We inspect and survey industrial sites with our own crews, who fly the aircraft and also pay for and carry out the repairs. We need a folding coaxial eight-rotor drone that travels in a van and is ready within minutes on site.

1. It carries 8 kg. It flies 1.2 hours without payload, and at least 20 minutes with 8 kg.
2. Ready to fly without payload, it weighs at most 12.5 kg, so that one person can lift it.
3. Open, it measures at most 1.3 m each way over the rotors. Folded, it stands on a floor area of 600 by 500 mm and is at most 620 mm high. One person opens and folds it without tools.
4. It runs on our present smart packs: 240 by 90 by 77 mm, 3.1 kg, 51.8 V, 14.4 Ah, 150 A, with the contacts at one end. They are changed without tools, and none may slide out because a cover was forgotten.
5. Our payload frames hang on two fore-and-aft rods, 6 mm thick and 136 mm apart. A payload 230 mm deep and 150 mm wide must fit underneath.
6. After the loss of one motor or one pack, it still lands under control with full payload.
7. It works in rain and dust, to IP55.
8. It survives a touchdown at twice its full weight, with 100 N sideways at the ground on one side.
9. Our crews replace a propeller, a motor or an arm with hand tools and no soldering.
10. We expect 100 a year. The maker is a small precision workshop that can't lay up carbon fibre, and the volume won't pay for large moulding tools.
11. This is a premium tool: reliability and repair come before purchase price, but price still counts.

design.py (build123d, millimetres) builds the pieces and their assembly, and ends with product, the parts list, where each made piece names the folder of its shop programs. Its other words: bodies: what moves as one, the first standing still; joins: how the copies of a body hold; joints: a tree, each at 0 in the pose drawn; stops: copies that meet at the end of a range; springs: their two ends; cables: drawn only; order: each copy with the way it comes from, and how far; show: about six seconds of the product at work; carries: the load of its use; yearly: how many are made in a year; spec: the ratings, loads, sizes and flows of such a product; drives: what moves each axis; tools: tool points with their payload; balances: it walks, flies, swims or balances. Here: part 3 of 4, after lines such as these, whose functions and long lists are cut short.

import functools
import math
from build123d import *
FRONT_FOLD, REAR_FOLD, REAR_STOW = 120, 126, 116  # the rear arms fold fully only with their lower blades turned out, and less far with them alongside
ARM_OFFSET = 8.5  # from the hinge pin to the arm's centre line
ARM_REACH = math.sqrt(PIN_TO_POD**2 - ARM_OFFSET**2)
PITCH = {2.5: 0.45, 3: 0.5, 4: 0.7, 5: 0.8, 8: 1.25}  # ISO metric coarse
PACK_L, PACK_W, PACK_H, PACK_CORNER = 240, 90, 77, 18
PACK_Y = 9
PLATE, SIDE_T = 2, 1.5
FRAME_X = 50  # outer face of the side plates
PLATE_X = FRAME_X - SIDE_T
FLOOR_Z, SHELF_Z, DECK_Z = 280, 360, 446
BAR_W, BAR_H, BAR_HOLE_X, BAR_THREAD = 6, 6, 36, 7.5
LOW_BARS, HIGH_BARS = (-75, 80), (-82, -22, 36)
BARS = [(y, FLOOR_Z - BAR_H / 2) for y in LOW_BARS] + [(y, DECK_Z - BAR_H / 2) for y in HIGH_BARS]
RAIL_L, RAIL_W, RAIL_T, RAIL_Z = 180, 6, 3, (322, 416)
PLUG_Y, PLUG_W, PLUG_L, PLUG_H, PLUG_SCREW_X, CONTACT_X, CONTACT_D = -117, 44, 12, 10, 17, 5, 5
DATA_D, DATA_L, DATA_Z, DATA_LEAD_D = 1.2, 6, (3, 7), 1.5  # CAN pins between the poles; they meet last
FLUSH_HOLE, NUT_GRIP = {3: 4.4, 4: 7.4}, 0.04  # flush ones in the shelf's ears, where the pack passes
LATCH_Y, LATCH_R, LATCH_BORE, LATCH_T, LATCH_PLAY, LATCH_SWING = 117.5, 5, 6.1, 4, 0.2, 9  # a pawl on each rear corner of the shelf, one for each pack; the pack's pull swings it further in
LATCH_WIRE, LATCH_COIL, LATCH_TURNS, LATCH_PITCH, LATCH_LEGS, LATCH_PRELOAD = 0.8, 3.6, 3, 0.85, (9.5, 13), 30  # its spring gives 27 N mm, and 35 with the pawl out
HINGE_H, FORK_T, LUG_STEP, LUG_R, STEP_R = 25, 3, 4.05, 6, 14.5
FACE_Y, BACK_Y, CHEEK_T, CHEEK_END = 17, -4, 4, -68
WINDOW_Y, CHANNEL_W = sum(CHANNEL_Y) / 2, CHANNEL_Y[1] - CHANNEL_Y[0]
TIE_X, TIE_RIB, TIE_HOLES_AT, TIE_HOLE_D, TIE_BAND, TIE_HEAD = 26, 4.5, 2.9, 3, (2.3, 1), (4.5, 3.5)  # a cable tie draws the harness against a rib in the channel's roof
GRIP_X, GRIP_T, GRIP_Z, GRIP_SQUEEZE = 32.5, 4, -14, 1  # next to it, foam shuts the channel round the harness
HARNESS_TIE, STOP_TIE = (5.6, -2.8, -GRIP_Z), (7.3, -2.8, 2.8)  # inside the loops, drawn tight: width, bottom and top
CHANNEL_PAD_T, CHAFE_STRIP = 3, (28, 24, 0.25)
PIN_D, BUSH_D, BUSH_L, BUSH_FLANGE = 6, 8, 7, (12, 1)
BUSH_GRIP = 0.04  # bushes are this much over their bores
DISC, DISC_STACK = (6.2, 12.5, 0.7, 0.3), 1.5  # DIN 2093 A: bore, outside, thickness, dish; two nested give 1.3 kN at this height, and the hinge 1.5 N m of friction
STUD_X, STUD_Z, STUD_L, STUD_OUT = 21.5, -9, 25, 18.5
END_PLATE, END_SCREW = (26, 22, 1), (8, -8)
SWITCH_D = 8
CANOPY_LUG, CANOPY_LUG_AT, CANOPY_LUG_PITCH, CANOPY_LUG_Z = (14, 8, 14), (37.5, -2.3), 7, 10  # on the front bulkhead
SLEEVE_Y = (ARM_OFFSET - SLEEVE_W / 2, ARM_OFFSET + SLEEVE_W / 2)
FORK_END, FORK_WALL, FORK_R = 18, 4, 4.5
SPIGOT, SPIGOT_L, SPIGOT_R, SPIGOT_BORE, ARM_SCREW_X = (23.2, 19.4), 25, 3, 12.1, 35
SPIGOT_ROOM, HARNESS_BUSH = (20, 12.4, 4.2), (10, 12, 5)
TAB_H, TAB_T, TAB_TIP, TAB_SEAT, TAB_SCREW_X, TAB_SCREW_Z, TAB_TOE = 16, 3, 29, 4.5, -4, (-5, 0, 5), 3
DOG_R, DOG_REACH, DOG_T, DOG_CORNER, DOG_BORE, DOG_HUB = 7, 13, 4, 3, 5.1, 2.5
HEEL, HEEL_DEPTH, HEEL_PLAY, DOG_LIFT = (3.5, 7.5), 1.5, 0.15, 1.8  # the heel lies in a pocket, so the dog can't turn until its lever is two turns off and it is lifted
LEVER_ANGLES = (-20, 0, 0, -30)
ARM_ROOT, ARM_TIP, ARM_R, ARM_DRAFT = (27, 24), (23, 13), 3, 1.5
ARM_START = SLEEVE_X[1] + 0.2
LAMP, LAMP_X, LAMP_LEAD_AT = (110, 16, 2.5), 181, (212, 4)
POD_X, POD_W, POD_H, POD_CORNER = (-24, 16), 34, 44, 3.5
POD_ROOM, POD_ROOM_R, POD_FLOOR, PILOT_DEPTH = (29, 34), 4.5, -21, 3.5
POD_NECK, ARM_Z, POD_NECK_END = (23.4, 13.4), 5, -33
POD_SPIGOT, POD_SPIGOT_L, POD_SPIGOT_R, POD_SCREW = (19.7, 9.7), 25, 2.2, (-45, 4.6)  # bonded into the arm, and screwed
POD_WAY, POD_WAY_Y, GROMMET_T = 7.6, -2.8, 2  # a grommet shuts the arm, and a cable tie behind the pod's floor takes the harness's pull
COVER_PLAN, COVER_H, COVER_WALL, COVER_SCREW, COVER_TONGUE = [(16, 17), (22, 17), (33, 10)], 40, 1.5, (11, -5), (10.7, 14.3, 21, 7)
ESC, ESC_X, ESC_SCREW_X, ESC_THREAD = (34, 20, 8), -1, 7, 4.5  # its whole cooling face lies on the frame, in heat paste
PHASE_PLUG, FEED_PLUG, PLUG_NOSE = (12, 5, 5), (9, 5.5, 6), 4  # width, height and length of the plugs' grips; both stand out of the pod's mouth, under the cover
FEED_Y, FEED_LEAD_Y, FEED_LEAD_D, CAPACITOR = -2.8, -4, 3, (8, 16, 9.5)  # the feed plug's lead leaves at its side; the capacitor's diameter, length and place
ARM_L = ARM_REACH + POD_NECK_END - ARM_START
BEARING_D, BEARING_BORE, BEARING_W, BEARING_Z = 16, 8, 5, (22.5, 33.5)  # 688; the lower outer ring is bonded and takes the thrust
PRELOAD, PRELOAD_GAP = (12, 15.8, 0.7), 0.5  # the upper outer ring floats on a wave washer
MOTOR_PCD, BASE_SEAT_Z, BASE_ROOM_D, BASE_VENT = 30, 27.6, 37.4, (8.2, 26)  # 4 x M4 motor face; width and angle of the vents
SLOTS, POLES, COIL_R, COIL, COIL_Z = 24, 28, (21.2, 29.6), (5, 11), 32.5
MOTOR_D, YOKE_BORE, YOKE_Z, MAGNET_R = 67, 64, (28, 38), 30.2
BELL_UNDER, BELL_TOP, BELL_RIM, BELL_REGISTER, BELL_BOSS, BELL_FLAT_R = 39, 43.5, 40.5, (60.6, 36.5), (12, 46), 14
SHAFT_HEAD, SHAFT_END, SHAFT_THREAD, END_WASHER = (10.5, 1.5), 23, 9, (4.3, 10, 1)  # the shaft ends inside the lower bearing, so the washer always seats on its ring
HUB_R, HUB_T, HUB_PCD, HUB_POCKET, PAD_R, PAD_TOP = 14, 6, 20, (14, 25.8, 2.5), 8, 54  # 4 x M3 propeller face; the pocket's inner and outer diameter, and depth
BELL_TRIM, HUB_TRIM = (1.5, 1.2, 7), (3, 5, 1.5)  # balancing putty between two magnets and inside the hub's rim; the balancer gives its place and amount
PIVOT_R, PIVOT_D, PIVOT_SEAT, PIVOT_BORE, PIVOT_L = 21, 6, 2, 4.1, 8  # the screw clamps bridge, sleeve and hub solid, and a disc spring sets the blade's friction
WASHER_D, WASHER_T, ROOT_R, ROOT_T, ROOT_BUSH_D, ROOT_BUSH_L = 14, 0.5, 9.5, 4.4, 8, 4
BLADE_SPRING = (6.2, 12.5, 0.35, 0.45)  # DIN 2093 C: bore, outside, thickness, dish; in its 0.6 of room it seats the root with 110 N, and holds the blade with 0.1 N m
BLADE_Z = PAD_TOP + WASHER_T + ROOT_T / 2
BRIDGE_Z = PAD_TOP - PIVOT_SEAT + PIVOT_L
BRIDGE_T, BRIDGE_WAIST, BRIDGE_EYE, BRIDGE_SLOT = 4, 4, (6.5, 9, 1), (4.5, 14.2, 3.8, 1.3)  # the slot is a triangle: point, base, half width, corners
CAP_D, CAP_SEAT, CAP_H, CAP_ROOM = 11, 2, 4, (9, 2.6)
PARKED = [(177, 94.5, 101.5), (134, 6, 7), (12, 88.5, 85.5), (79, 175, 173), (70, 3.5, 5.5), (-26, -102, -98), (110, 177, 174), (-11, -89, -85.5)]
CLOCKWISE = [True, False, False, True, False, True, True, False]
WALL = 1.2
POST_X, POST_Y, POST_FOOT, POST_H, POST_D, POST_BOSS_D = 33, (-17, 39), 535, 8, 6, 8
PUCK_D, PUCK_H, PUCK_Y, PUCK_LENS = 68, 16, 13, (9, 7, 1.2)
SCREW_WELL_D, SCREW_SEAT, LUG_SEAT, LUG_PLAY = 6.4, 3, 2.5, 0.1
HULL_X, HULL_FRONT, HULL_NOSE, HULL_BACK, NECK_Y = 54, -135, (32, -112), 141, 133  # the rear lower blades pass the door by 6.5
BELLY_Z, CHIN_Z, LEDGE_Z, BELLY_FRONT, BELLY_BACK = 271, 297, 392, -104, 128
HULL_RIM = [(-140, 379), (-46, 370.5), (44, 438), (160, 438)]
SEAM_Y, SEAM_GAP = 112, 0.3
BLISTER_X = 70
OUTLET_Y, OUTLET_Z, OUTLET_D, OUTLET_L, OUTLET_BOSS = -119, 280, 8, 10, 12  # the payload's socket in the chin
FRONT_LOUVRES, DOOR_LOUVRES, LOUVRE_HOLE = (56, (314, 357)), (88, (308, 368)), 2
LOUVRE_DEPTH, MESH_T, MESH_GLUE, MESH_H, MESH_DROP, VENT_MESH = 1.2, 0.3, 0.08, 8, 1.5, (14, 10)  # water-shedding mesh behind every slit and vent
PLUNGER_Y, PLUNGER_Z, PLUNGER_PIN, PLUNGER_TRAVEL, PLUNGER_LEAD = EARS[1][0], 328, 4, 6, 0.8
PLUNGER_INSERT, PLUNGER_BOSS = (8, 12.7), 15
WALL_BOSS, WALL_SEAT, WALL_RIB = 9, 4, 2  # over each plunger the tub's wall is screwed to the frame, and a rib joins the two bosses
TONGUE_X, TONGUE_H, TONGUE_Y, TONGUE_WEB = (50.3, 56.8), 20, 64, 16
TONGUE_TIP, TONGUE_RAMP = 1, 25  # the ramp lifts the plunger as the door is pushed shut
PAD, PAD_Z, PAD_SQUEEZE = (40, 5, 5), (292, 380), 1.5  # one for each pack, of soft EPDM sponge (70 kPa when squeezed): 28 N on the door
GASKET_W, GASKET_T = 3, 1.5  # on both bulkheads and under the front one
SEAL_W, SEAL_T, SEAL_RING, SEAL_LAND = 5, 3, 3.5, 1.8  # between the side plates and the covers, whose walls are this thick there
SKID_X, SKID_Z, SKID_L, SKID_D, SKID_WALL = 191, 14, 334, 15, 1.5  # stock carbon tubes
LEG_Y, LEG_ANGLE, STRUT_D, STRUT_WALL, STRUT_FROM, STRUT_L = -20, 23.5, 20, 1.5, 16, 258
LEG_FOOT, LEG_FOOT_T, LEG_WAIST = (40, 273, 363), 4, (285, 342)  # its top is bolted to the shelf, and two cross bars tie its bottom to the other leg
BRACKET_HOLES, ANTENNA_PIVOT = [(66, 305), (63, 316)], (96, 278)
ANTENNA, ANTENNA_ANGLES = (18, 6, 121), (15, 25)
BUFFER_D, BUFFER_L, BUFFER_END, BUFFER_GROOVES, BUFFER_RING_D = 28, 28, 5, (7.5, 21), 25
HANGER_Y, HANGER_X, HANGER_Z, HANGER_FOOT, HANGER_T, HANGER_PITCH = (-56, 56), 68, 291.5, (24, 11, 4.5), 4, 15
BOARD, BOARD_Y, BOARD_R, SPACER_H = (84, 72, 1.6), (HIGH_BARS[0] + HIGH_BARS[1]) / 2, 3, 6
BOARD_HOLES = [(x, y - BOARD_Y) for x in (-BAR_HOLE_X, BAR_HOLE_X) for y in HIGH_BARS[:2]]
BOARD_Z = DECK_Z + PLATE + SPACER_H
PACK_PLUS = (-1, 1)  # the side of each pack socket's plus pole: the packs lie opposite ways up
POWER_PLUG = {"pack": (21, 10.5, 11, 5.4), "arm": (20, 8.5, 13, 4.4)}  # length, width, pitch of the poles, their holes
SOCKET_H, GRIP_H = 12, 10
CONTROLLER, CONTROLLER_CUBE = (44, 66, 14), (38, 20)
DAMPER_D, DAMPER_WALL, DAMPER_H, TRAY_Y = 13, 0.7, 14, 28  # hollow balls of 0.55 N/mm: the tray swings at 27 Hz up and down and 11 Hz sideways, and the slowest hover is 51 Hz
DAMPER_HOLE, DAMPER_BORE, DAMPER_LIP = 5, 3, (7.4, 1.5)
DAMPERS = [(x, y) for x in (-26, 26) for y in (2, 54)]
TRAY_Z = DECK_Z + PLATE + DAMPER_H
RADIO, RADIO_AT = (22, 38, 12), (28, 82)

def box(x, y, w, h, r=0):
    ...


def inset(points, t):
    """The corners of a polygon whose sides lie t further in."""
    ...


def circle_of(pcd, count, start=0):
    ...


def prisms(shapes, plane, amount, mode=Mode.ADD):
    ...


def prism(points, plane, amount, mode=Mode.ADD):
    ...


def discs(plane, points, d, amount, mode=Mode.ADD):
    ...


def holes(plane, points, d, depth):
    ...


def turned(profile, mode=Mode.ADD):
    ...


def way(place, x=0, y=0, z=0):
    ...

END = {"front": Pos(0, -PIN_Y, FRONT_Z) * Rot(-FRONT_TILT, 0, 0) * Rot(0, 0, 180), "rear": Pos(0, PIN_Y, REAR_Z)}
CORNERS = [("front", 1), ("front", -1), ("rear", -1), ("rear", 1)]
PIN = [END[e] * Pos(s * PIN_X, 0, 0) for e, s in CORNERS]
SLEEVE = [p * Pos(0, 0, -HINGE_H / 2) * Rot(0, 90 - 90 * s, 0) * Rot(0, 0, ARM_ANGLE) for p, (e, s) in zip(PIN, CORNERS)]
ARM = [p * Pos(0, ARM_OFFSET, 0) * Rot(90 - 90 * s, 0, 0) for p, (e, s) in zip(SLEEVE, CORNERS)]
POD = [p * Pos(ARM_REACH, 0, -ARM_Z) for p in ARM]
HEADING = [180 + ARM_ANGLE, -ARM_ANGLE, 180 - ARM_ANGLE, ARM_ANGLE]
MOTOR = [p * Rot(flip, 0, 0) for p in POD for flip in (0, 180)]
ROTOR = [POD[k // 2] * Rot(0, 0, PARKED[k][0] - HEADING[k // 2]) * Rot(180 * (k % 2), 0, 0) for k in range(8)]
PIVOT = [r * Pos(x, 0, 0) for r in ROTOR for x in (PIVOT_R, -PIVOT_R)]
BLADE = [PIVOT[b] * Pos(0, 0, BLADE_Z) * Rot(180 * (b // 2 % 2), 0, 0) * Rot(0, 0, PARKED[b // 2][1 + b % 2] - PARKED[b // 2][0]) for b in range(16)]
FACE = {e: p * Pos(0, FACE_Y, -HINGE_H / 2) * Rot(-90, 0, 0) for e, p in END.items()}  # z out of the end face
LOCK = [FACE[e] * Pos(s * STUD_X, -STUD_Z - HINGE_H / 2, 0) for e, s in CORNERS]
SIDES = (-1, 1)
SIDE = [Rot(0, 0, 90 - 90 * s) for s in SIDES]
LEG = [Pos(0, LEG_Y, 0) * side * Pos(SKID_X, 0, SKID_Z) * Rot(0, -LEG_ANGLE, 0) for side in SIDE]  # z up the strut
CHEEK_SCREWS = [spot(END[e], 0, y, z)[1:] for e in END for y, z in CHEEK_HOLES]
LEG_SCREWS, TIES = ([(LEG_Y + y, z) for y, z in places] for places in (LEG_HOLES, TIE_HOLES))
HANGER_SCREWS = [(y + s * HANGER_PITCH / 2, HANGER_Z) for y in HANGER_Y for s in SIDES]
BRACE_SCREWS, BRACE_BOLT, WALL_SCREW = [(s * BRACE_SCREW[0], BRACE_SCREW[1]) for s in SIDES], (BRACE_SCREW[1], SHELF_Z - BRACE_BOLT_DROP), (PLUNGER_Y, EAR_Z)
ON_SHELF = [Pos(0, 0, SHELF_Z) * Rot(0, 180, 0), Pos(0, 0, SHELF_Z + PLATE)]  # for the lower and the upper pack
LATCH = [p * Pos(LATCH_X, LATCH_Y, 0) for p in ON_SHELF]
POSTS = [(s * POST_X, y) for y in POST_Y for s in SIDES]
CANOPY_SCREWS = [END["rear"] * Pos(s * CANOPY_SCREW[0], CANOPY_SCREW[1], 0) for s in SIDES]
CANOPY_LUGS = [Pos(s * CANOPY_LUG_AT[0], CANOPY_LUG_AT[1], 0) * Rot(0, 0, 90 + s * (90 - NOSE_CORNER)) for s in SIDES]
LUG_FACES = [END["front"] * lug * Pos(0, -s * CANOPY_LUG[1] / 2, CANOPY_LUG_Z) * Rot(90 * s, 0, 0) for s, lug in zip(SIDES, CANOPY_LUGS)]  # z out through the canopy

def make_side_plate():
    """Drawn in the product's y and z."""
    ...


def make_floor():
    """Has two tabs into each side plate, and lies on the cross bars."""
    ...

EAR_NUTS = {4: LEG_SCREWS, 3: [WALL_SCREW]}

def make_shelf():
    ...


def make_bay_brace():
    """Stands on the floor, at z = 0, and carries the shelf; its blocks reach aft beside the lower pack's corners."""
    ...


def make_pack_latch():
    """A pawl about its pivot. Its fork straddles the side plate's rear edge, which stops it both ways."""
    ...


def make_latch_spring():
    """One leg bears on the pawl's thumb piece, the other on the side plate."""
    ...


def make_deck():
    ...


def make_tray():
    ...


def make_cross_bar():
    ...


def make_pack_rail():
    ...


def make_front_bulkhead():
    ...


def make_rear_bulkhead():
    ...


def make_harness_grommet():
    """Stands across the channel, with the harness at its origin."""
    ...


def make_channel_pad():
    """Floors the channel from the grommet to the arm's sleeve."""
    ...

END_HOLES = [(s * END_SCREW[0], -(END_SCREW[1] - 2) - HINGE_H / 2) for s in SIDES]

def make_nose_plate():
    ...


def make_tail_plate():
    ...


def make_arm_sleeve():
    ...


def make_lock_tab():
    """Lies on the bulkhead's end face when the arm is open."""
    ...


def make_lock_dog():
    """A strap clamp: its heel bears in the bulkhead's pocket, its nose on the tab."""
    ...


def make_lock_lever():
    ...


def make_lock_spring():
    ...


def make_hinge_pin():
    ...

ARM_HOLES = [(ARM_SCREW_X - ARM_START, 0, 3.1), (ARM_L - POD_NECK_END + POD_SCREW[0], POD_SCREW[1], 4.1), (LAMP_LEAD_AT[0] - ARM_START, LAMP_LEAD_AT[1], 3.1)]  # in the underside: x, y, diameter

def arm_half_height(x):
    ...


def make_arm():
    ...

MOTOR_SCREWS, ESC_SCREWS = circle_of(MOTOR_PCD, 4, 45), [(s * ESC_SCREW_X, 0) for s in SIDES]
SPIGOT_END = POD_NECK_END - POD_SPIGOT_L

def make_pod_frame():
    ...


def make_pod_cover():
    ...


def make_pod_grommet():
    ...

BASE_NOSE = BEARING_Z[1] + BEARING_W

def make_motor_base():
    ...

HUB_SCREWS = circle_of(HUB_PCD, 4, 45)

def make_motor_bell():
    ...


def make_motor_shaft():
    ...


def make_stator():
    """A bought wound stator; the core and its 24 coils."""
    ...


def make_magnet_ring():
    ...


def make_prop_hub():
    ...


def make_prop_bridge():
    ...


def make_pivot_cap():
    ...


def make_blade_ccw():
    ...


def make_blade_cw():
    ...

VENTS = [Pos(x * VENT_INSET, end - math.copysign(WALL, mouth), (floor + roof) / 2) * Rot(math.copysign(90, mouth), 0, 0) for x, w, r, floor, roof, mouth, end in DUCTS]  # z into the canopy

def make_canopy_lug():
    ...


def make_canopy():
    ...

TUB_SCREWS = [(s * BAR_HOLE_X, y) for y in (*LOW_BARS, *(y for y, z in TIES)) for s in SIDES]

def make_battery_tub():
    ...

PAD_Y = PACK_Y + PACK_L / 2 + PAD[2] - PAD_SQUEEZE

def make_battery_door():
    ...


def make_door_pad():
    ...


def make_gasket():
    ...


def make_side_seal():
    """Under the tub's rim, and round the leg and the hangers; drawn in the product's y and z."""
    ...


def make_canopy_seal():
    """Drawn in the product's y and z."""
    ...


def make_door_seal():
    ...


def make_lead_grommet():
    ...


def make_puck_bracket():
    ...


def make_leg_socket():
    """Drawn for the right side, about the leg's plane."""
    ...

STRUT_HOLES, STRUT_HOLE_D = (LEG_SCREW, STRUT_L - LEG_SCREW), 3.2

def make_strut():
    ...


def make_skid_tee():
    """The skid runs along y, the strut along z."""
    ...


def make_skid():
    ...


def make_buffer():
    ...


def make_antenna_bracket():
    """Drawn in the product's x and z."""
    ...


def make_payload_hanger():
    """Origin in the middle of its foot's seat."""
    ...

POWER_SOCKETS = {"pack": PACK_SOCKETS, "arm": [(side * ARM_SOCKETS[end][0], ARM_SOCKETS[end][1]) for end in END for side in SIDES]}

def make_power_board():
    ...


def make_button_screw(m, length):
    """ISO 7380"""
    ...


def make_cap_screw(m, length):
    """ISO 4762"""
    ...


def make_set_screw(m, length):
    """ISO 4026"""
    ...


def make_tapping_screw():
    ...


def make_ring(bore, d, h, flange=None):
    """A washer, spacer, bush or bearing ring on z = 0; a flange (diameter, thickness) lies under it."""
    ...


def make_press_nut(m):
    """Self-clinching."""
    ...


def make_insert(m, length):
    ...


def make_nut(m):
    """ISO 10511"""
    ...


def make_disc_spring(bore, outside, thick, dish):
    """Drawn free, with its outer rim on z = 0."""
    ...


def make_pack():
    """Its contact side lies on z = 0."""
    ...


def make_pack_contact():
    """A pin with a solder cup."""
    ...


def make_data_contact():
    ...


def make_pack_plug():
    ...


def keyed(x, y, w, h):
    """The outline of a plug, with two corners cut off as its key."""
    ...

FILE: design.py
def make_plug(w, h, length, nose=PLUG_NOSE):
    """Its grip stands on z = 0, and its nose points down into the socket."""
    with BuildPart() as p:
        prism(keyed(0, 0, w, h), Plane.XY, length)
        prism(keyed(0, 0, w - 2, h - 2), Plane.XY, -nose)
    return p.part


def socket_for(place, w, h, nose=PLUG_NOSE):
    prism(keyed(0, 0, w - 1.9, h - 1.9), Plane(place), -nose - 0.2, Mode.SUBTRACT)


def make_board_socket(length, wide, pitch, hole):
    with BuildPart() as p:
        prism(keyed(0, 0, length, wide), Plane.XY, SOCKET_H)
        socket_for(Pos(0, 0, SOCKET_H), length, wide, 2 * PLUG_NOSE)
        discs(Plane.XY, [(s * pitch / 2, 0) for s in SIDES], hole - 0.2, -BOARD[2] - 1)
    return p.part


PHASE_PORT = Pos(ESC_X + ESC[0] / 2, 0, -ESC[2] / 2) * Plane.YZ.location
FEED_PORT = Pos(ESC_X + ESC[0] / 2, FEED_Y, -ESC[2] - FEED_PLUG[1] / 2) * Plane.YZ.location


def make_speed_controller():
    """Its cooling face lies on z = 0; the capacitor and the socket for the harness hang under it."""
    with BuildPart() as p:
        prism(box(ESC_X, 0, *ESC[:2], 1), Plane.XY, -ESC[2])
        discs(Plane.YZ.offset(-10), [(CAPACITOR[2], 0.5 - ESC[2] - CAPACITOR[0] / 2)], *CAPACITOR[:2])
        prism(box(0, 0, *FEED_PLUG[:2]), Plane(FEED_PORT), -PLUG_NOSE - 2)
        socket_for(FEED_PORT, *FEED_PLUG[:2])
        socket_for(PHASE_PORT, *PHASE_PLUG[:2])
        holes(Plane.XY, ESC_SCREWS, 2.5, ESC_THREAD)
    return p.part


def make_payload_socket():
    with BuildPart() as p:
        r = OUTLET_D / 2
        turned([(0, OUTLET_L), (r, OUTLET_L), (r, 0), (r + 1, 0), (r + 1, -2), (r - 1, -2), (r - 1, 5), (0, 5)])
    return p.part


def make_flight_controller():
    with BuildPart() as p:
        (w, length, h), (side, high) = CONTROLLER, CONTROLLER_CUBE
        prism(box(0, 0, w, length, 3), Plane.XY, h)
        prism(box(0, 0, side, side, 2), Plane.XY.offset(h), high)
    return p.part


def make_block(w, length, h):
    with BuildPart() as p:
        prism(box(0, 0, w, length, 2), Plane.XY, h)
    return p.part


def make_damper():
    """Stands on z = 0; its lips are pulled through deck and tray."""
    with BuildPart() as p:
        (lip, thick), neck, middle = DAMPER_LIP, DAMPER_HOLE / 2, DAMPER_H / 2
        half = [(DAMPER_BORE / 2, middle + PLATE + thick), (neck, middle + PLATE + thick), (lip / 2, middle + PLATE), (neck, middle + PLATE), (neck, middle), (lip / 2, middle), (lip / 2, 0), (DAMPER_BORE / 2, 0)]
        for s in SIDES:
            turned([(r, middle + s * z) for r, z in half])
        with Locations((0, 0, middle)):
            Sphere(DAMPER_D / 2)
            Sphere(DAMPER_D / 2 - DAMPER_WALL, mode=Mode.SUBTRACT)
        holes(Plane.XY.offset(DAMPER_H), [(0, 0)], DAMPER_BORE, DAMPER_H)
    return p.part

def make_cable_tie(wide, low, high):
    """A loop about the origin, so wide inside, with its head on top."""
    with BuildPart() as p:
        (width, t), (head, tall), r = TIE_BAND, TIE_HEAD, wide / 2
        loop = [(-r, low, r), (r, low, r), (r, high, 0.2), (-r, high, 0.2)]
        prism(inset(loop, -t), Plane.XY.offset(-width / 2), width)
        prism(box(0, high + tall / 2, head, tall, 0.5), Plane.XY.offset(-width / 2), head)
        prism(loop, Plane.XY.offset(-width / 2), head, Mode.SUBTRACT)
    return p.part


def puck(mode):
    r, (length, wide, deep) = PUCK_D / 2, PUCK_LENS
    turned([(0, 0), (r - 5, 0), (r - 0.5, 5), (r - 0.5, 9), (r, 9), (r, PUCK_H - 0.5, 2), (17, PUCK_H), (16.5, PUCK_H - 0.5), (16, PUCK_H), (0, PUCK_H)])
    prisms([box(s * (r - 1), 0, 2 * length, wide, 2) for s in (SIDES if mode == Mode.SUBTRACT else [1])], Plane.XY.offset(PUCK_H), -deep, mode)


def make_puck():
    with BuildPart() as p:
        puck(Mode.SUBTRACT)
    return p.part


def make_puck_lens():
    """Over a status light in the puck's rim."""
    with BuildPart() as p:
        puck(Mode.INTERSECT)
    return p.part


def make_trim(deep, wide, high):
    """A dab of putty against a rim at x = 0."""
    with BuildPart() as p:
        prism(box(-deep / 2, 0, deep, wide, wide / 4), Plane.XY, high)
    return p.part


def make_antenna():
    """Hangs along -y from its pivot."""
    with BuildPart() as p:
        w, t, length = ANTENNA
        prism([(-w / 2, -length, 2), (w / 2, -length, 2), (w / 2, -14), (5.5, 6, 4), (-5.5, 6, 4), (-w / 2, -14)], Plane.XY, t)
        holes(Plane.XY.offset(t), [(0, 0)], 3, t)
    return p.part


def make_safety_switch():
    with BuildPart() as p:
        turned([(0, 13), (2, 13), (2, 8), (3.5, 8), (3.5, 3), (5, 3), (5, 0), (SWITCH_D / 2, 0), (SWITCH_D / 2, -9), (0, -9)])
    return p.part


PLUNGER_TIP = TONGUE_X[0] + TONGUE_TIP - BLISTER_X


def make_plunger_body():
    with BuildPart() as p:
        prism(circle_of(13, 6), Plane.XY, 4)
        discs(Plane.XY, [(0, 0)], 8, -11)
        holes(Plane.XY.offset(4), [(0, 0)], PLUNGER_PIN + 0.1, 15)
    return p.part


def make_plunger_pin():
    with BuildPart() as p:
        r = PLUNGER_PIN / 2
        turned([(0, PLUNGER_TIP), (r - PLUNGER_LEAD, PLUNGER_TIP), (r, PLUNGER_TIP + PLUNGER_LEAD), (r, 4), (3.5, 4), (3.5, 7), (4.8, 7), (4.8, 12, 1), (0, 12)])
    return p.part


def outward(s, x, y, z):
    """A place on a side of the body, with z pointing away from it."""
    return Pos(s * x, y, z) * Rot(0, 90 * s, 0)


def inward(s, x, y, z):
    return Pos(s * x, y, z) * Rot(0, -90 * s, 0)


FLIP = Rot(180, 0, 0)
UPRIGHT = Rot(90, 0, 0)  # x and y of a flat piece become x and z; its z points to the nose
BRACKET_Y = LEG_Y + STRUT_D / 2
ANTENNA_AT = [Pos(s * ANTENNA_PIVOT[0], BRACKET_Y + PLATE + ANTENNA[1], ANTENNA_PIVOT[1]) * UPRIGHT * Rot(0, 0, s * a) for s, a in zip(SIDES, ANTENNA_ANGLES)]
ARM_SCREW_SEAT = Pos(ARM_SCREW_X, 0, -arm_half_height(ARM_HOLES[0][0] - 3.5)) * FLIP
POD_SCREW_SEAT = Pos(ARM_REACH + POD_SCREW[0], POD_SCREW[1], -arm_half_height(ARM_HOLES[1][0] - 3.8)) * FLIP
ON_BOARD = {kind: [Pos(x, BOARD_Y + y, BOARD_Z + BOARD[2]) for x, y in places] for kind, places in POWER_SOCKETS.items()}
ON_BOARD["pack"] = [p * Rot(0, 0, 90 - 90 * s) for p, s in zip(ON_BOARD["pack"], PACK_PLUS)]
LATCH_SPRING_Z = LATCH_PLAY + LATCH_T + LATCH_PITCH / 2
PUCK_AT = Pos(0, PUCK_Y, POST_FOOT + POST_H + PLATE)
ESC_AT = [p * Pos(0, 0, POD_ROOM[1] / 2) for p in MOTOR]
ARM_TAPER = math.degrees(math.atan2(ARM_ROOT[1] - ARM_TIP[1], 2 * ARM_L))


def under_arm(c, x):
    """A place on the underside of an arm, with z pointing down."""
    return ARM[c] * Pos(x, 0, -arm_half_height(x - ARM_START)) * Rot(0, -ARM_TAPER, 0) * FLIP


if __name__ == "__main__":
    m3x8, m3x6, m3x14, m4x8 = (make_button_screw(*size) for size in ((3, 8), (3, 6), (3, 14), (4, 8)))
    side_plate, cross_bar, pack_rail, nut3, nut4 = make_side_plate(), make_cross_bar(), make_pack_rail(), make_press_nut(3), make_press_nut(4)
    sleeve, tab, dog, lever, pin, disc = make_arm_sleeve(), make_lock_tab(), make_lock_dog(), make_lock_lever(), make_hinge_pin(), make_disc_spring(*DISC)
    arm, pod, cover, esc, lamp, tapping = make_arm(), make_pod_frame(), make_pod_cover(), make_speed_controller(), make_block(*LAMP), make_tapping_screw()
    base, bell, shaft, stator, magnets = make_motor_base(), make_motor_bell(), make_motor_shaft(), make_stator(), make_magnet_ring()
    hub, bridge, cap, cw, ccw, blade_spring = make_prop_hub(), make_prop_bridge(), make_pivot_cap(), make_blade_cw(), make_blade_ccw(), make_disc_spring(*BLADE_SPRING)
    socket, strut, tee, skid, buffer, hanger = make_leg_socket(), make_strut(), make_skid_tee(), make_skid(), make_buffer(), make_payload_hanger()
    bracket, antenna, damper, nut, hinge_nut, lock_spring = make_antenna_bracket(), make_antenna(), make_damper(), make_nut(3), make_nut(5), make_lock_spring()
    side_seal, canopy_seal, phase_plug, feed_plug = make_side_seal(), make_canopy_seal(), make_plug(*PHASE_PLUG), make_plug(*FEED_PLUG)
    pack_socket, arm_socket = (make_board_socket(*sizes) for sizes in POWER_PLUG.values())
    lead_plug, arm_plug = (make_plug(*sizes[:2], GRIP_H, 2 * PLUG_NOSE) for sizes in POWER_PLUG.values())
    pack, plug, contact, data_contact, latch, latch_spring = make_pack(), make_pack_plug(), make_pack_contact(), make_data_contact(), make_pack_latch(), make_latch_spring()
    pad, gasket, plunger_body, plunger_pin, canopy_lug = make_door_pad(), make_gasket(), make_plunger_body(), make_plunger_pin(), make_canopy_lug()
    harness_grommet, channel_pad, pod_grommet = make_harness_grommet(), make_channel_pad(), make_pod_grommet()
    harness_tie, stop_tie, bell_trim, hub_trim = make_cable_tie(*HARNESS_TIE), make_cable_tie(*STOP_TIE), make_trim(*BELL_TRIM), make_trim(*HUB_TRIM)
    assembly = Compound(children=[
        *[Pos(x, 0, 0) * Plane.YZ.location * side_plate for x in (-FRAME_X, PLATE_X)],  # Side plate
        *[inward(s, PLATE_X, *q) * nut4 for s in SIDES for q in CHEEK_SCREWS],  # Press nut M4
        *[inward(s, PLATE_X, *q) * nut3 for s in SIDES for q in HANGER_SCREWS],  # Press nut M3
        *[Pos(s * (PLATE_X - RAIL_T / 2), PACK_Y, z) * pack_rail for s in SIDES for z in RAIL_Z],  # Pack rail
        *[Pos(x, 0, 0) * Plane.YZ.location * side_seal for x in (-FRAME_X - SEAL_T, FRAME_X)],  # Side seal
        *[Pos(x, 0, 0) * Plane.YZ.location * canopy_seal for x in (-FRAME_X - SEAL_T, FRAME_X)],  # Canopy seal
        Pos(0, 0, FLOOR_Z) * make_floor(),  # Floor-1
        Pos(0, 0, SHELF_Z) * make_shelf(),  # Shelf-1
        *[inward(s, PLATE_X, *q) * make_ring(4, FLUSH_HOLE[4] + NUT_GRIP, PLATE) for s in SIDES for q in EAR_NUTS[4]],  # Flush nut M4
        *[inward(s, PLATE_X, *q) * make_ring(3, FLUSH_HOLE[3] + NUT_GRIP, PLATE) for s in SIDES for q in EAR_NUTS[3]],  # Flush nut M3
        Pos(0, 0, FLOOR_Z + PLATE) * make_bay_brace(),  # Bay brace-1
        *[Pos(*q, 0) * p * m3x6 for p in (Pos(0, 0, FLOOR_Z) * FLIP, ON_SHELF[1]) for q in BRACE_SCREWS],  # Brace screw
        *[outward(s, FRAME_X, *BRACE_BOLT) * m4x8 for s in SIDES],  # Brace bolt
        *[p * Pos(0, 0, LATCH_PLAY) * latch for p in LATCH],  # Pack latch
        *[p * Pos(0, 0, LATCH_SPRING_Z) * latch_spring for p in LATCH],  # Latch spring
        *[p * make_ring(PIVOT_BORE, PIVOT_D - 0.02, PIVOT_L) for p in LATCH],  # Latch sleeve
        *[p * Pos(0, 0, PIVOT_L) * make_ring(*END_WASHER) for p in LATCH],  # Latch washer
        *[p * Pos(0, 0, PIVOT_L + END_WASHER[2]) * make_button_screw(4, 18) for p in LATCH],  # Latch screw
        *[p * Pos(0, 0, -PLATE) * FLIP * make_nut(4) for p in LATCH],  # Latch nut
        *[Pos(0, *q) * cross_bar for q in BARS + TIES],  # Cross bar
        *[outward(s, FRAME_X, *q) * m3x8 for s in SIDES for q in BARS],  # Bar screw
        END["front"] * make_front_bulkhead(),  # Front bulkhead-1
        END["rear"] * make_rear_bulkhead(),  # Rear bulkhead-1
        *[outward(s, FRAME_X + CHEEK_T, *q) * m4x8 for s in SIDES for q in CHEEK_SCREWS],  # Cheek screw
        FACE["front"] * make_nose_plate(),  # Nose plate-1
        *[FACE["front"] * Pos(*q, END_PLATE[2]) * make_button_screw(2.5, 6) for q in END_HOLES],  # Nose screw
        FACE["rear"] * make_tail_plate(),  # Tail plate-1
        FACE["rear"] * Pos(0, 0, END_PLATE[2]) * make_safety_switch(),  # Safety switch-1
        *[p * q * make_ring(PIN_D + 0.02, BUSH_D + BUSH_GRIP, BUSH_L, BUSH_FLANGE) for p in PIN for q in (Pos(0, 0, -LUG_STEP) * FLIP, Pos(0, 0, LUG_STEP - HINGE_H))],  # Hinge bush
        *[END[e] * Pos(s * (GRIP_X + GRIP_T / 2), WINDOW_Y, GRIP_Z) * Plane.YZ.location * harness_grommet for e, s in CORNERS],  # Harness grommet
        *[END[e] * Pos(s * TIE_X, WINDOW_Y, GRIP_Z) * Rot(0, 0, 90 + 90 * s) * Plane.YZ.location * harness_tie for e, s in CORNERS],  # Harness tie
        *[END[e] * Pos(0, 0, CHANNEL_PAD_T / 2 - HINGE_H) * Rot(0, 90 - 90 * s, 0) * channel_pad for e, s in CORNERS],  # Channel pad
        *[END["front"] * Pos(0, WINDOW_Y + s * CHANNEL_W / 2, -HINGE_H / 2) * Rot(90 * s, 0, 0) * make_block(*CHAFE_STRIP) for s in SIDES],  # Chafe strip
        *[p * Pos(0, 0, STUD_OUT) * make_set_screw(5, STUD_L) for p in LOCK],  # Lock stud
        *[p * Rot(0, 0, 90 - 90 * s) * dog for p, (e, s) in zip(LOCK, CORNERS)],  # Lock dog
        *[p * Pos(0, 0, TAB_T + DOG_T) * lock_spring for p in LOCK],  # Lock spring
        *[p * Pos(0, 0, TAB_T + DOG_T) * Rot(0, 0, a) * lever for p, a in zip(LOCK, LEVER_ANGLES)],  # Lock lever
        *[p * Pos(0, PLUG_Y, 0) * plug for p in ON_SHELF],  # Pack plug
        *[p * Pos(s * CONTACT_X, PLUG_Y, 0) * contact for p in ON_SHELF for s in SIDES],  # Pack contact
        *[p * Pos(0, PLUG_Y, z) * data_contact for p in ON_SHELF for z in DATA_Z],  # Data contact
        *[Pos(s * PLUG_SCREW_X, PLUG_Y, SHELF_Z + PLATE + PLUG_H) * make_cap_screw(3, 30) for s in SIDES],  # Plug screw
        *[Pos(s * PLUG_SCREW_X, PLUG_Y, SHELF_Z - PLUG_H) * FLIP * nut for s in SIDES],  # Plug nut
        Pos(0, PACK_Y, FLOOR_Z + PLATE + PACK_H) * Rot(0, 180, 0) * pack,  # Pack-1
        Pos(0, PACK_Y, SHELF_Z + PLATE) * pack,  # Pack-2
        Pos(0, 0, DECK_Z) * make_deck(),  # Deck-1
        *[Pos(s * BAR_HOLE_X, HIGH_BARS[2], DECK_Z + PLATE) * m3x6 for s in SIDES],  # Deck screw
        *[Pos(x, y + BOARD_Y, DECK_Z + PLATE) * make_ring(3.2, 6, SPACER_H) for x, y in BOARD_HOLES],  # Board spacer
        Pos(0, BOARD_Y, BOARD_Z) * make_power_board(),  # Power board-1
        *[p * pack_socket for p in ON_BOARD["pack"]],  # Pack socket
        *[p * Pos(0, 0, SOCKET_H) * lead_plug for p in ON_BOARD["pack"]],  # Lead plug
        *[p * arm_socket for p in ON_BOARD["arm"]],  # Arm socket
        *[p * Pos(0, 0, SOCKET_H) * arm_plug for p in ON_BOARD["arm"]],  # Arm plug
        *[Pos(x, y + BOARD_Y, BOARD_Z + BOARD[2]) * m3x14 for x, y in BOARD_HOLES],  # Board screw
        *[Pos(*q, DECK_Z + PLATE) * damper for q in DAMPERS],  # Damper
        Pos(0, 0, TRAY_Z) * make_tray(),  # Tray-1
        Pos(0, TRAY_Y, TRAY_Z + PLATE) * make_flight_controller(),  # Flight controller-1
        Pos(*RADIO_AT, DECK_Z + PLATE) * make_block(*RADIO),  # Radio-1
        *[p * gasket for p in (*END.values(), END["front"] * Pos(0, 0, -HINGE_H - GASKET_T))],  # Gasket
        *[END["front"] * p * canopy_lug for p in CANOPY_LUGS],  # Canopy lug
        *[END["front"] * p * Pos(CANOPY_LUG_PITCH, 0, CANOPY_LUG[2]) * make_button_screw(3, 20) for p in CANOPY_LUGS],  # Lug screw
        Location() * make_canopy(),  # Canopy-1
        *[p * Pos(0, 0, MESH_GLUE) * make_block(*VENT_MESH, MESH_T) for p in VENTS[:4]],  # Vent mesh
        VENTS[4] * make_lead_grommet(),  # Lead grommet-1
        *[p * Pos(0, 0, LUG_SEAT) * m3x8 for p in LUG_FACES],  # Front canopy screw
        *[p * Pos(0, 0, SCREW_SEAT) * make_cap_screw(3, 8) for p in CANOPY_SCREWS],  # Rear canopy screw
        *[Pos(*q, POST_FOOT) * make_insert(3, 4) for q in POSTS],  # Insert
        *[Pos(*q, POST_FOOT) * make_ring(3.2, POST_D, POST_H) for q in POSTS],  # Puck post
        Pos(0, 0, POST_FOOT + POST_H) * make_puck_bracket(),  # Puck bracket-1
        *[Pos(*q, POST_FOOT + POST_H + PLATE) * m3x14 for q in POSTS],  # Puck screw
        PUCK_AT * make_puck(),  # Puck-1
        *[PUCK_AT * side * make_puck_lens() for side in SIDE],  # Puck lens
        Location() * make_battery_tub(),  # Battery tub-1
        *[Pos(*q, BELLY_Z) * FLIP * m3x8 for q in TUB_SCREWS],  # Tub screw
        *[outward(s, FRAME_X + WALL_SEAT, *WALL_SCREW) * m3x8 for s in SIDES],  # Wall screw
        Pos(0, OUTLET_Y, OUTLET_Z) * make_payload_socket(),  # Payload socket-1
        *[Pos(0, HULL_FRONT + WALL + LOUVRE_DEPTH + MESH_GLUE + MESH_T, z - MESH_DROP) * UPRIGHT * make_block(FRONT_LOUVRES[0], MESH_H, MESH_T) for z in FRONT_LOUVRES[1]],  # Front mesh
        Location() * make_battery_door(),  # Battery door-1
        *[Pos(0, PAD_Y, z) * UPRIGHT * pad for z in PAD_Z],  # Door pad
        Pos(0, 0, HULL_RIM[-1][1]) * make_door_seal(),  # Door seal-1
        *[Pos(0, HULL_BACK - WALL - LOUVRE_DEPTH - MESH_GLUE, z - MESH_DROP) * UPRIGHT * make_block(DOOR_LOUVRES[0], MESH_H, MESH_T) for z in DOOR_LOUVRES[1]],  # Door mesh
        *[outward(s, BLISTER_X, PLUNGER_Y, PLUNGER_Z) * make_insert(*PLUNGER_INSERT) for s in SIDES],  # Plunger insert
        *[outward(s, BLISTER_X, PLUNGER_Y, PLUNGER_Z) * plunger_body for s in SIDES],  # Plunger body
        *[outward(s, BLISTER_X, PLUNGER_Y, PLUNGER_Z) * plunger_pin for s in SIDES],  # Plunger pin
        *[Pos(0, y, 0) * side * Pos(FRAME_X, 0, HANGER_Z) * hanger for side in SIDE for y in HANGER_Y],  # Payload hanger
        *[outward(s, FRAME_X + HANGER_FOOT[2], *q) * m3x8 for s in SIDES for q in HANGER_SCREWS],  # Hanger screw
        *[Pos(0, LEG_Y, 0) * side * socket for side in SIDE],  # Leg socket
        *[outward(s, FRAME_X + LEG_FOOT_T, *q) * m4x8 for s in SIDES for q in LEG_SCREWS],  # Leg screw
        *[outward(s, FRAME_X + LEG_FOOT_T, *q) * make_button_screw(3, 12) for s in SIDES for q in TIES],  # Tie screw
        *[p * Pos(0, 0, STRUT_FROM) * strut for p in LEG],  # Strut
        *[p * Pos(0, s * STRUT_D / 2, STRUT_FROM + z) * Rot(-90 * s, 0, 0) * make_button_screw(3, 20) for p, s in zip(LEG, SIDES) for z in STRUT_HOLES],  # Strut screw
        *[p * tee for p in LEG],  # Skid tee
        *[Pos(s * SKID_X, LEG_Y, SKID_Z) * UPRIGHT * skid for s in SIDES],  # Skid
        *[Pos(s * SKID_X, LEG_Y + k * (SKID_L / 2 + BUFFER_END), SKID_Z) * Rot(90 * k, 0, 0) * buffer for s in SIDES for k in SIDES],  # Buffer
        *[Pos(0, BRACKET_Y + PLATE / 2, 0) * side * Pos(0, PLATE / 2, 0) * UPRIGHT * bracket for side in SIDE],  # Antenna bracket
        *[Pos(s * x, BRACKET_Y + PLATE, z) * Rot(-90, 0, 0) * make_button_screw(3, 5) for s in SIDES for x, z in BRACKET_HOLES],  # Bracket screw
        *[p * antenna for p in ANTENNA_AT],  # Antenna
        *[p * Pos(0, 0, ANTENNA[1] + PLATE) * m3x8 for p in ANTENNA_AT],  # Antenna screw
        *[p * sleeve for p in SLEEVE],  # Arm sleeve
        *[p * Pos(FORK_END, ARM_OFFSET, 0) * Rot(0, 90, 0) * make_ring(*HARNESS_BUSH) for p in SLEEVE],  # Harness bush
        *[p * tab for p in SLEEVE],  # Lock tab
        *[p * Pos(TAB_SCREW_X, SLEEVE_Y[1] + TAB_SEAT, z) * Rot(-90, 0, 0) * make_button_screw(2.5, 8) for p in SLEEVE for z in TAB_SCREW_Z],  # Tab screw
        *[p * pin for p in PIN],  # Hinge pin
        *[p * Pos(0, 0, DISC[2] * k + DISC[3] - HINGE_H - DISC_STACK + DISC[2]) * FLIP * disc for p in PIN for k in (1, 0)],  # Hinge spring
        *[p * Pos(0, 0, -HINGE_H - DISC_STACK) * FLIP * hinge_nut for p in PIN],  # Hinge nut
        *[p * Pos(ARM_START, 0, 0) * arm for p in ARM],  # Arm
        *[p * ARM_SCREW_SEAT * make_ring(3.2, 7, 0.5) for p in ARM],  # Arm washer
        *[p * ARM_SCREW_SEAT * Pos(0, 0, 0.5) * m3x6 for p in ARM],  # Arm screw
        *[under_arm(c, LAMP_X) * lamp for c in range(4)],  # Lamp
        *[p * pod for p in POD],  # Pod frame
        *[p * POD_SCREW_SEAT * make_button_screw(4, 10) for p in ARM],  # Pod screw
        *[p * Pos(SPIGOT_END - GROMMET_T, 0, ARM_Z) * Plane.YZ.location * pod_grommet for p in POD],  # Pod grommet
        *[p * Pos(POD_FLOOR + TIE_BAND[0] / 2, POD_WAY_Y, ARM_Z) * FLIP * Plane.YZ.location * stop_tie for p in POD],  # Stop tie
        *[p * cover for p in POD],  # Pod cover
        *[p * Pos(COVER_SCREW[0], s * POD_W / 2, COVER_SCREW[1]) * Rot(-90 * s, 0, 0) * tapping for p in POD for s in SIDES],  # Cover screw
        *[p * esc for p in ESC_AT],  # Speed controller
        *[p * Pos(*q, POD_H / 2 - PILOT_DEPTH) * make_button_screw(2.5, 5) for p in MOTOR for q in ESC_SCREWS],  # Controller screw
        *[p * FEED_PORT * feed_plug for p in ESC_AT],  # Feed plug
        *[p * PHASE_PORT * phase_plug for p in ESC_AT],  # Phase plug
        *[p * base for p in MOTOR],  # Motor base
        *[p * Pos(*q, BASE_SEAT_Z) * make_cap_screw(4, 10) for p in MOTOR for q in MOTOR_SCREWS],  # Motor screw
        *[p * stator for p in MOTOR],  # Stator
        *[p * Pos(0, 0, z) * make_ring(11, BEARING_D, BEARING_W) for p in MOTOR for z in BEARING_Z],  # Bearing outer ring
        *[p * Pos(0, 0, BEARING_Z[1] - PRELOAD_GAP) * make_ring(*PRELOAD) for p in MOTOR],  # Preload washer
        *[p * Pos(0, 0, z) * make_ring(BEARING_BORE, 10.6, BEARING_W) for p in ROTOR for z in BEARING_Z],  # Bearing inner ring
        *[p * Pos(0, 0, BEARING_Z[0] + BEARING_W) * make_ring(8.1, 10, BEARING_Z[1] - BEARING_Z[0] - BEARING_W) for p in ROTOR],  # Bearing spacer
        *[p * shaft for p in ROTOR],  # Motor shaft
        *[p * Pos(0, 0, BASE_NOSE) * make_ring(8.1, 10, BELL_UNDER - BASE_NOSE) for p in ROTOR],  # Shim
        *[p * bell for p in ROTOR],  # Motor bell
        *[p * magnets for p in ROTOR],  # Magnet ring
        *[p * Rot(0, 0, 180 / POLES) * Pos(YOKE_BORE / 2, 0, YOKE_Z[0] + 0.5) * bell_trim for p in ROTOR],  # Bell trim
        *[p * Pos(0, 0, BEARING_Z[0]) * FLIP * make_ring(*END_WASHER) for p in ROTOR],  # End washer
        *[p * Pos(0, 0, BEARING_Z[0] - END_WASHER[2]) * FLIP * m4x8 for p in ROTOR],  # End screw
        *[p * hub for p in ROTOR],  # Prop hub
        *[p * Pos(*q, BELL_TOP + HUB_T - HUB_POCKET[2]) * make_cap_screw(3, 8) for p in ROTOR for q in HUB_SCREWS],  # Hub screw
        *[p * Rot(0, 0, 90) * Pos(HUB_POCKET[1] / 2 - 0.1, 0, BELL_TOP + HUB_T - HUB_POCKET[2]) * hub_trim for p in ROTOR],  # Hub trim
        *[p * Pos(0, 0, PAD_TOP - PIVOT_SEAT) * make_ring(PIVOT_BORE, PIVOT_D - 0.02, PIVOT_L) for p in PIVOT],  # Pivot sleeve
        *[p * Pos(0, 0, z) * make_ring(PIVOT_D + 0.2, WASHER_D, WASHER_T) for p in PIVOT for z in (PAD_TOP, BLADE_Z + ROOT_T / 2)],  # Blade washer
        *[p * Pos(0, 0, BLADE_Z + ROOT_T / 2 + WASHER_T) * blade_spring for p in PIVOT],  # Blade spring

        *[p * cw for b, p in enumerate(BLADE) if CLOCKWISE[b // 2]],  # Blade CW
        *[p * ccw for b, p in enumerate(BLADE) if not CLOCKWISE[b // 2]],  # Blade CCW
        *[p * Pos(0, 0, -ROOT_BUSH_L / 2) * make_ring(PIVOT_D + 0.03, ROOT_BUSH_D, ROOT_BUSH_L) for p in BLADE],  # Root bush
        *[p * Pos(0, 0, BRIDGE_Z) * bridge for p in ROTOR],  # Prop bridge
        *[p * Pos(0, 0, BRIDGE_Z + BRIDGE_T - CAP_SEAT) * make_button_screw(4, 16) for p in PIVOT],  # Pivot screw
        *[p * Pos(0, 0, BRIDGE_Z + BRIDGE_T - CAP_SEAT) * cap for b, p in enumerate(PIVOT) if b // 2 % 2 == 0],  # Pivot cap
    ])


# ---- The product
def copies(name, first, count=1):
    return [f"{name}-{first + k + 1}" for k in range(count)]


def share(name, k, count=1):
    """The copies of that name which belong to the k-th side, corner, rotor or blade."""
    return copies(name, k * count, count)


def made(folder, material, finish, **more):
    return {"folder": folder, "material": material, "finish": finish, **more}


def unit(name, grams, finish, material="ABS", **more):
    return {"bought": name, "grams": grams, "finish": finish, "material": material, **more}


def thread(male, m, start, end):
    return {"male": male, "d": m, "pitch": PITCH[m], "from": start, "to": end}


def put(names, place, direction, travel):
    return {"put": names, "from": way(place, *direction), "travel": travel}


def group(name, steps):
    return {"group": name, "steps": steps}


def each(joint, value, pods=None):
    return {f"{pod} {joint}": value for pod in pods or POD_NAMES}


def wrapped(angle):
    return (angle + 180) % 360 - 180


HERE, UP, DOWN = Location(), (0, 0, 1), (0, 0, -1)
LEVELS = ["lower", "upper"]
POD_NAMES = ["front left", "front right", "rear left", "rear right"]
ROTOR_NAMES = [f"{pod} {level} rotor" for pod in POD_NAMES for level in ("upper", "lower")]
BLADE_NAMES = [f"{rotor[:-6]} blade {k}" for rotor in ROTOR_NAMES for k in (1, 2)]
BLADE_COPIES = [f"Blade {'CW' if CLOCKWISE[b // 2] else 'CCW'}-{2 * CLOCKWISE[:b // 2].count(CLOCKWISE[b // 2]) + b % 2 + 1}" for b in range(16)]
SPREAD = [-wrapped(PARKED[b // 2][1 + b % 2] - PARKED[b // 2][0] - 180 * (b % 2)) for b in range(16)]  # swings a blade to its radial place
STOWED_HEADING = [(12, 21), (12, 21), (12, 34), (12, 34)]  # of the upper and lower blades, from the arm toward the outside of the fold
STOWED = {ROTOR_NAMES[k]: round(wrapped(HEADING[k // 2] + 180 - CORNERS[k // 2][1] * STOWED_HEADING[k // 2][k % 2] - sum(PARKED[k][1:]) / 2)) for k in range(8)}
UNLOCK, DOOR_TRAVEL = round(360 * DOG_LIFT / PITCH[5]), SEAM_Y - TONGUE_Y + 4
FOLD = [FRONT_FOLD, FRONT_FOLD, REAR_FOLD, REAR_FOLD]
UNLOCKED = [{f"{pod} lever": UNLOCK, f"{pod} dog.slide": DOG_LIFT, f"{pod} dog.turn": 90 * s} for pod, (end, s) in zip(POD_NAMES, CORNERS)]
PULLED = {f"{side} plunger": PLUNGER_TRAVEL for side in ("left", "right")}
BLACK, CARBON, SILVER = "#2a2b2e anodised aluminium", "#29292c plastic", "#bcb5b2 paint"
LAMINATE, AL5052, AL6061, AL7075, STAINLESS = "phenolic laminate", "aluminium 5052-H32", "aluminium 6061-T6", "aluminium 7075-T6", "stainless steel 303"
SPRING_WIRE = "stainless spring steel 301"
TOP_RPM, POD_THRUST = 5400, 82  # a pod's newtons at that speed, with 1.35 N m on its upper rotor; hover is 3,100 rpm empty and 4,100 with 8 kg, at 19.3 kg
MOTOR_KIT = "frameless outrunner motor 6007, 24 slots, 28 poles, 130 rpm/V, 58.8 V 900 W"
PACK_PLUG = "shrouded blind-mate anti-spark battery plug, 2 poles 80 V 120 A and 2 signal pins"
LEAD_PLUG = "keyed plug and board socket, 2 poles, 100 V 90 A"
ARM_PLUG = "keyed plug and board socket, 2 poles 100 V 60 A and 2 signal pins"
CONTROLLER_KIT = "potted motor speed controller 80 V 40 A, with sealed keyed plugs and a 5 V outlet; it stops braking at 61 V"
PLUNGER = "index plunger M8 with return spring, 4 mm pin, 6 mm stroke"
PUCK_KIT = "GNSS receiver and compass, CAN, 5 V 0.6 W"
BLADE_KIT = "folding propeller blade 22 x 7.4 in, moulded carbon fibre on a foam core, rated 7,000 rpm, in pairs matched to 0.02 g"

pieces = {
    "Side plate": made("side_plate", AL6061, BLACK),
    "Floor": made("floor", LAMINATE, CARBON),
    "Shelf": made("shelf", AL5052, BLACK),
    "Bay brace": made("bay_brace", AL6061, BLACK),
    "Pack latch": made("pack_latch", AL7075, BLACK),
    "Latch spring": made("latch_spring", SPRING_WIRE, "stainless steel"),
    "Deck": made("deck", LAMINATE, CARBON),
    "Tray": made("tray", LAMINATE, CARBON),
    "Nose plate": made("nose_plate", LAMINATE, CARBON),
    "Tail plate": made("tail_plate", LAMINATE, CARBON),
    "Puck bracket": made("puck_bracket", LAMINATE, CARBON),
    "Antenna bracket": made("antenna_bracket", LAMINATE, CARBON),
    "Pack rail": made("pack_rail", "ABS", "black plastic"),
    "Cross bar": made("cross_bar", AL6061, BLACK),
    "Canopy lug": made("canopy_lug", AL6061, BLACK),
    "Front bulkhead": made("front_bulkhead", AL7075, BLACK),
    "Rear bulkhead": made("rear_bulkhead", AL7075, BLACK),
    "Arm sleeve": made("arm_sleeve", AL7075, BLACK),
    "Lock tab": made("lock_tab", AL7075, BLACK),
    "Lock dog": made("lock_dog", AL7075, BLACK),
    "Lock lever": made("lock_lever", AL6061, "#6cc24a anodised aluminium"),
    "Lock spring": made("lock_spring", "stainless steel 304", "stainless steel"),
    "Hinge pin": made("hinge_pin", "stainless steel 420", "stainless steel"),
    "Arm": made("arm", "aluminium A356", "#29292c paint"),
    "Pod frame": made("pod_frame", AL6061, BLACK),
    "Pod cover": made("pod_cover", "ASA", "#3a3c41 plastic"),
    "Motor base": made("motor_base", AL6061, BLACK),
    "Motor bell": made("motor_bell", AL6061, BLACK),
    "Motor shaft": made("motor_shaft", STAINLESS, "stainless steel"),
    "Prop hub": made("prop_hub", AL6061, BLACK),
    "Prop bridge": made("prop_bridge", AL7075, BLACK),
    "Pivot cap": made("pivot_cap", AL6061, "#e0453f anodised aluminium"),
    "Canopy": made("canopy", "ASA", SILVER, inside="black plastic"),
    "Battery tub": made("battery_tub", "ASA", SILVER),
    "Battery door": made("battery_door", "ASA", SILVER),
    "Door pad": made("door_pad", "foam", "black foam"),
    "Gasket": made("gasket", "foam", "black foam"),
    "Side seal": made("side_seal", "foam", "black foam"),
    "Canopy seal": made("canopy_seal", "foam", "black foam"),
    "Door seal": made("door_seal", "foam", "black foam"),
    "Harness grommet": made("harness_grommet", "foam", "black foam"),
    "Channel pad": made("channel_pad", "foam", "black foam"),
    "Pod grommet": made("pod_grommet", "foam", "black foam"),
    "Lead grommet": made("lead_grommet", "foam", "black foam"),
    "Leg socket": made("leg_socket", AL7075, BLACK),
    "Skid tee": made("skid_tee", AL6061, BLACK),
    "Buffer": made("buffer", "rubber EPDM", "black rubber"),
    "Payload hanger": made("payload_hanger", AL7075, BLACK),
    "Power board": {"folder": "power_board", "material": "FR4"},
    **{name: {"bought": size} for size, names in {
        "ISO7380 M2.5x5": ["Controller screw"], "ISO7380 M2.5x6": ["Nose screw"], "ISO7380 M3x5": ["Bracket screw"], "ISO7380 M3x6": ["Arm screw", "Deck screw", "Brace screw"],
        "ISO7380 M3x8": ["Bar screw", "Tub screw", "Wall screw", "Hanger screw", "Antenna screw", "Front canopy screw"],
        "ISO7380 M3x12": ["Tie screw"], "ISO7380 M3x14": ["Board screw", "Puck screw"], "ISO7380 M3x20": ["Strut screw", "Lug screw"],
        "ISO7380 M4x8": ["Cheek screw", "Leg screw", "End screw", "Brace bolt"], "ISO4762 M3x8": ["Rear canopy screw", "Hub screw"],
        "ISO4762 M3x30": ["Plug screw"], "ISO4762 M4x10": ["Motor screw"], "ISO7380 M4x10": ["Pod screw"], "ISO7380 M4x16": ["Pivot screw"], "ISO7380 M4x18": ["Latch screw"],
        "ISO10511 M3": ["Plug nut"], "ISO10511 M4": ["Latch nut"], "ISO10511 M5": ["Hinge nut"], "CLINCH M3": ["Press nut M3"], "CLINCH M4": ["Press nut M4"],
        "TAPPING 2.2x9.5": ["Cover screw"], "ISO7089 M3": ["Arm washer"], "INSERT M3x4": ["Insert"], "INSERT M8x12.7": ["Plunger insert"],
        "BEARING 688": ["Bearing outer ring", "Bearing inner ring"]}.items() for name in names},
    "Tab screw": {"bought": "ISO7380 M2.5x8", "finish": "stainless steel"},
    **{f"Flush nut M{m}": unit(f"self-clinching flush nut M{m} for 2 mm sheet, hole {FLUSH_HOLE[m]}", grams, "stainless steel", STAINLESS, threads=[thread(False, m, [0, 0, 0], [0, 0, PLATE])])
       for m, grams in ((3, 0.13), (4, 0.5))},
    "Blade CW": unit(f"clockwise {BLADE_KIT}", 15, "#45454b plastic", "carbon fibre"),
    "Blade CCW": unit(f"anticlockwise {BLADE_KIT}", 15, "#45454b plastic", "carbon fibre"),
    "Bell trim": unit("balancing putty, up to 0.05 g", 0.03, "blue plastic", "epoxy resin"),
    "Hub trim": unit("balancing putty, up to 0.2 g", 0.06, "dark grey plastic", "epoxy resin"),
    "Strut": unit("roll-wrapped carbon fibre tube 20 x 17, cut to 258 and cross-drilled", 35, CARBON, "carbon fibre"),
    "Skid": unit("roll-wrapped carbon fibre tube 15 x 12, cut to 334", 33, CARBON, "carbon fibre"),
    "Hinge spring": unit("disc spring DIN 2093 A 12.5 x 6.2 x 0.7", 0.5, "stainless steel", SPRING_WIRE, flexible=True),
    "Preload washer": unit("bearing preload wave washer 12 x 15.8, 20 N at 0.5 high", 0.1, "blackened steel", "spring steel", flexible=True),
    "Blade spring": unit("disc spring DIN 2093 C 12.5 x 6.2 x 0.35", 0.25, "stainless steel", SPRING_WIRE, flexible=True),
    "End washer": unit("hardened washer 4.3 x 10 x 1", 0.5, "stainless steel", "stainless steel 420"),
    "Latch washer": unit("stainless washer 4.3 x 10 x 1", 0.5, "stainless steel", "stainless steel 304"),
    "Hinge bush": unit("flanged bronze bush 6 x 8 x 8, flange 12 x 1", 1.7, "bronze", "sintered bronze"),
    "Lock stud": unit("set screw M5 x 25 with a polyamide locking patch, DIN 267-28", 3.2, "stainless steel", "stainless steel 304", threads=[thread(True, 5, [0, 0, 0], [0, 0, -STUD_L])]),
    "Root bush": unit("bronze bush 6 x 8 x 4", 0.7, "bronze", "sintered bronze"),
    "Blade washer": unit("PTFE washer 6.2 x 14 x 0.5", 0.15, "dark grey plastic", "PTFE"),
    "Shim": unit("shim ring 8 x 10 x 0.5", 0.1, "stainless steel", "stainless steel 304"),
    "Bearing spacer": unit("bearing spacer 8 x 10 x 6", 1.3, "stainless steel", "stainless steel 304"),  # the end screw clamps through it, and not through the balls
    "Pivot sleeve": unit("hardened and ground spacer sleeve 4.1 x 6 x 8", 0.9, "stainless steel", "stainless steel 420"),
    "Latch sleeve": unit("stainless spacer sleeve 4.1 x 6 x 8", 0.9, "stainless steel", STAINLESS),
    "Board spacer": unit("nylon spacer 3.2 x 6 x 6", 0.15, "white plastic", "PA6"),
    "Puck post": unit("aluminium spacer 3.2 x 6 x 8", 0.45, BLACK, AL6061),
    "Damper": unit("hollow damping ball 13 x 14 for 5 mm holes, silicone 30 Shore A, 0.55 N/mm", 0.8, "blue rubber", "silicone"),
    "Stator": unit(MOTOR_KIT, 72, "#d0702f copper", "copper"),
    "Magnet ring": unit(MOTOR_KIT, 36, "#38393c paint", "mild steel S235"),
    "Speed controller": unit(CONTROLLER_KIT, 26, "aluminium", AL6061, threads=[thread(False, 2.5, [*q, 0], [*q, -ESC_THREAD]) for q in ESC_SCREWS]),
    "Feed plug": unit(CONTROLLER_KIT, 1, "yellow plastic", "PA6"),
    "Phase plug": unit(CONTROLLER_KIT, 1.2, "yellow plastic", "PA6"),
    "Pack socket": unit(LEAD_PLUG, 7, "yellow plastic", "PA6"),
    "Lead plug": unit(LEAD_PLUG, 6, "yellow plastic", "PA6"),
    "Arm socket": unit(ARM_PLUG, 4, "yellow plastic", "PA6"),
    "Arm plug": unit(ARM_PLUG, 3.5, "yellow plastic", "PA6"),
    "Payload socket": unit("sealed keyed panel socket 8 mm, 2 poles, 12 V 4 A", 2, "black plastic", "PA6"),
    "Lamp": unit("sealed LED navigation strip 5 V 0.5 W", 5, "#b9b4aa plastic", "PC"),
    "Pack": unit("smart lithium battery pack 14S 51.8 V 14.4 Ah 150 A with protection board, fuse and thermistor; it reports current, charge, cells and temperature by CAN; "
                 "switched output, charge limited to 30 A", 3100, "dark grey plastic", "PC"),
    "Pack plug": unit(PACK_PLUG, 6, "yellow plastic", "PA6"),
    "Pack contact": unit(PACK_PLUG, 3.5, "brass", "brass C360"),
    "Data contact": unit(PACK_PLUG, 0.2, "brass", "brass C360"),
    "Harness bush": unit("nylon cable bush 10 x 12 x 5", 0.2, "black plastic", "PA6"),
    "Harness tie": unit("cable tie 2.3 x 100, 80 N", 0.3, "black plastic", "PA6"),
    "Stop tie": unit("cable tie 2.3 x 80, 80 N", 0.2, "black plastic", "PA6"),
    "Chafe strip": unit("self-adhesive polyester insulating tape 0.25, cut to 28 x 24", 0.2, "white plastic", "PET"),
    "Vent mesh": unit("self-adhesive hydrophobic vent mesh, cut to 14 x 10", 0.03, "black plastic", "PET"),
    "Front mesh": unit("self-adhesive hydrophobic vent mesh, cut to 56 x 8", 0.1, "black plastic", "PET"),
    "Door mesh": unit("self-adhesive hydrophobic vent mesh, cut to 88 x 8", 0.15, "black plastic", "PET"),
    "Flight controller": unit("flight controller with triple IMU and barometer, 5 V 3 W", 70, "orange plastic"),
    "Radio": unit("telemetry and control radio 2.4 GHz, 5 V 2 W", 18, "dark grey plastic"),
    "Puck": unit(PUCK_KIT, 49, "#303033 plastic"),
    "Puck lens": unit(PUCK_KIT, 0.1, "#8a8d90 plastic", "PC"),
    "Antenna": unit("blade antenna 2.4 GHz", 10, "#333438 plastic", threads=[thread(False, 3, [0, 0, ANTENNA[1]], [0, 0, 0])]),
    "Safety switch": unit("sealed push switch M8, 24 V 0.1 A", 4, "black plastic", threads=[thread(True, 8, [0, 0, 0], [0, 0, -9])]),
    "Plunger body": unit(PLUNGER, 5, "blackened steel", "mild steel S235", threads=[thread(True, 8, [0, 0, 0], [0, 0, -11])]),
    "Plunger pin": unit(PLUNGER, 4, "blackened steel", "mild steel S235"),
}

bodies = {"frame": ["Side plate-1"], "door": ["Battery door-1", "Door seal-1", *copies("Door pad", 0, 2), *copies("Door mesh", 0, 2)], "lower pack": ["Pack-1"], "upper pack": ["Pack-2"]}
joints = [{"name": "door", "type": "slide", "on": "frame", "moves": "door", "at": [0, SEAM_Y, PLUNGER_Z], "axis": [0, 1, 0], "range": [0, DOOR_TRAVEL], "comes_out": True, "after": PULLED,
           "holds_by": ["Plunger pin-1", "Battery door-1"]}]
joins = [[f"Pack rail-{k + 1}", f"Side plate-{k // 2 + 1}", "glue"] for k in range(4)]
joins += [[nut, f"Side plate-{k + 1}", "press"] for k in range(2) for nut in share("Press nut M4", k, 8) + share("Press nut M3", k, 4)]
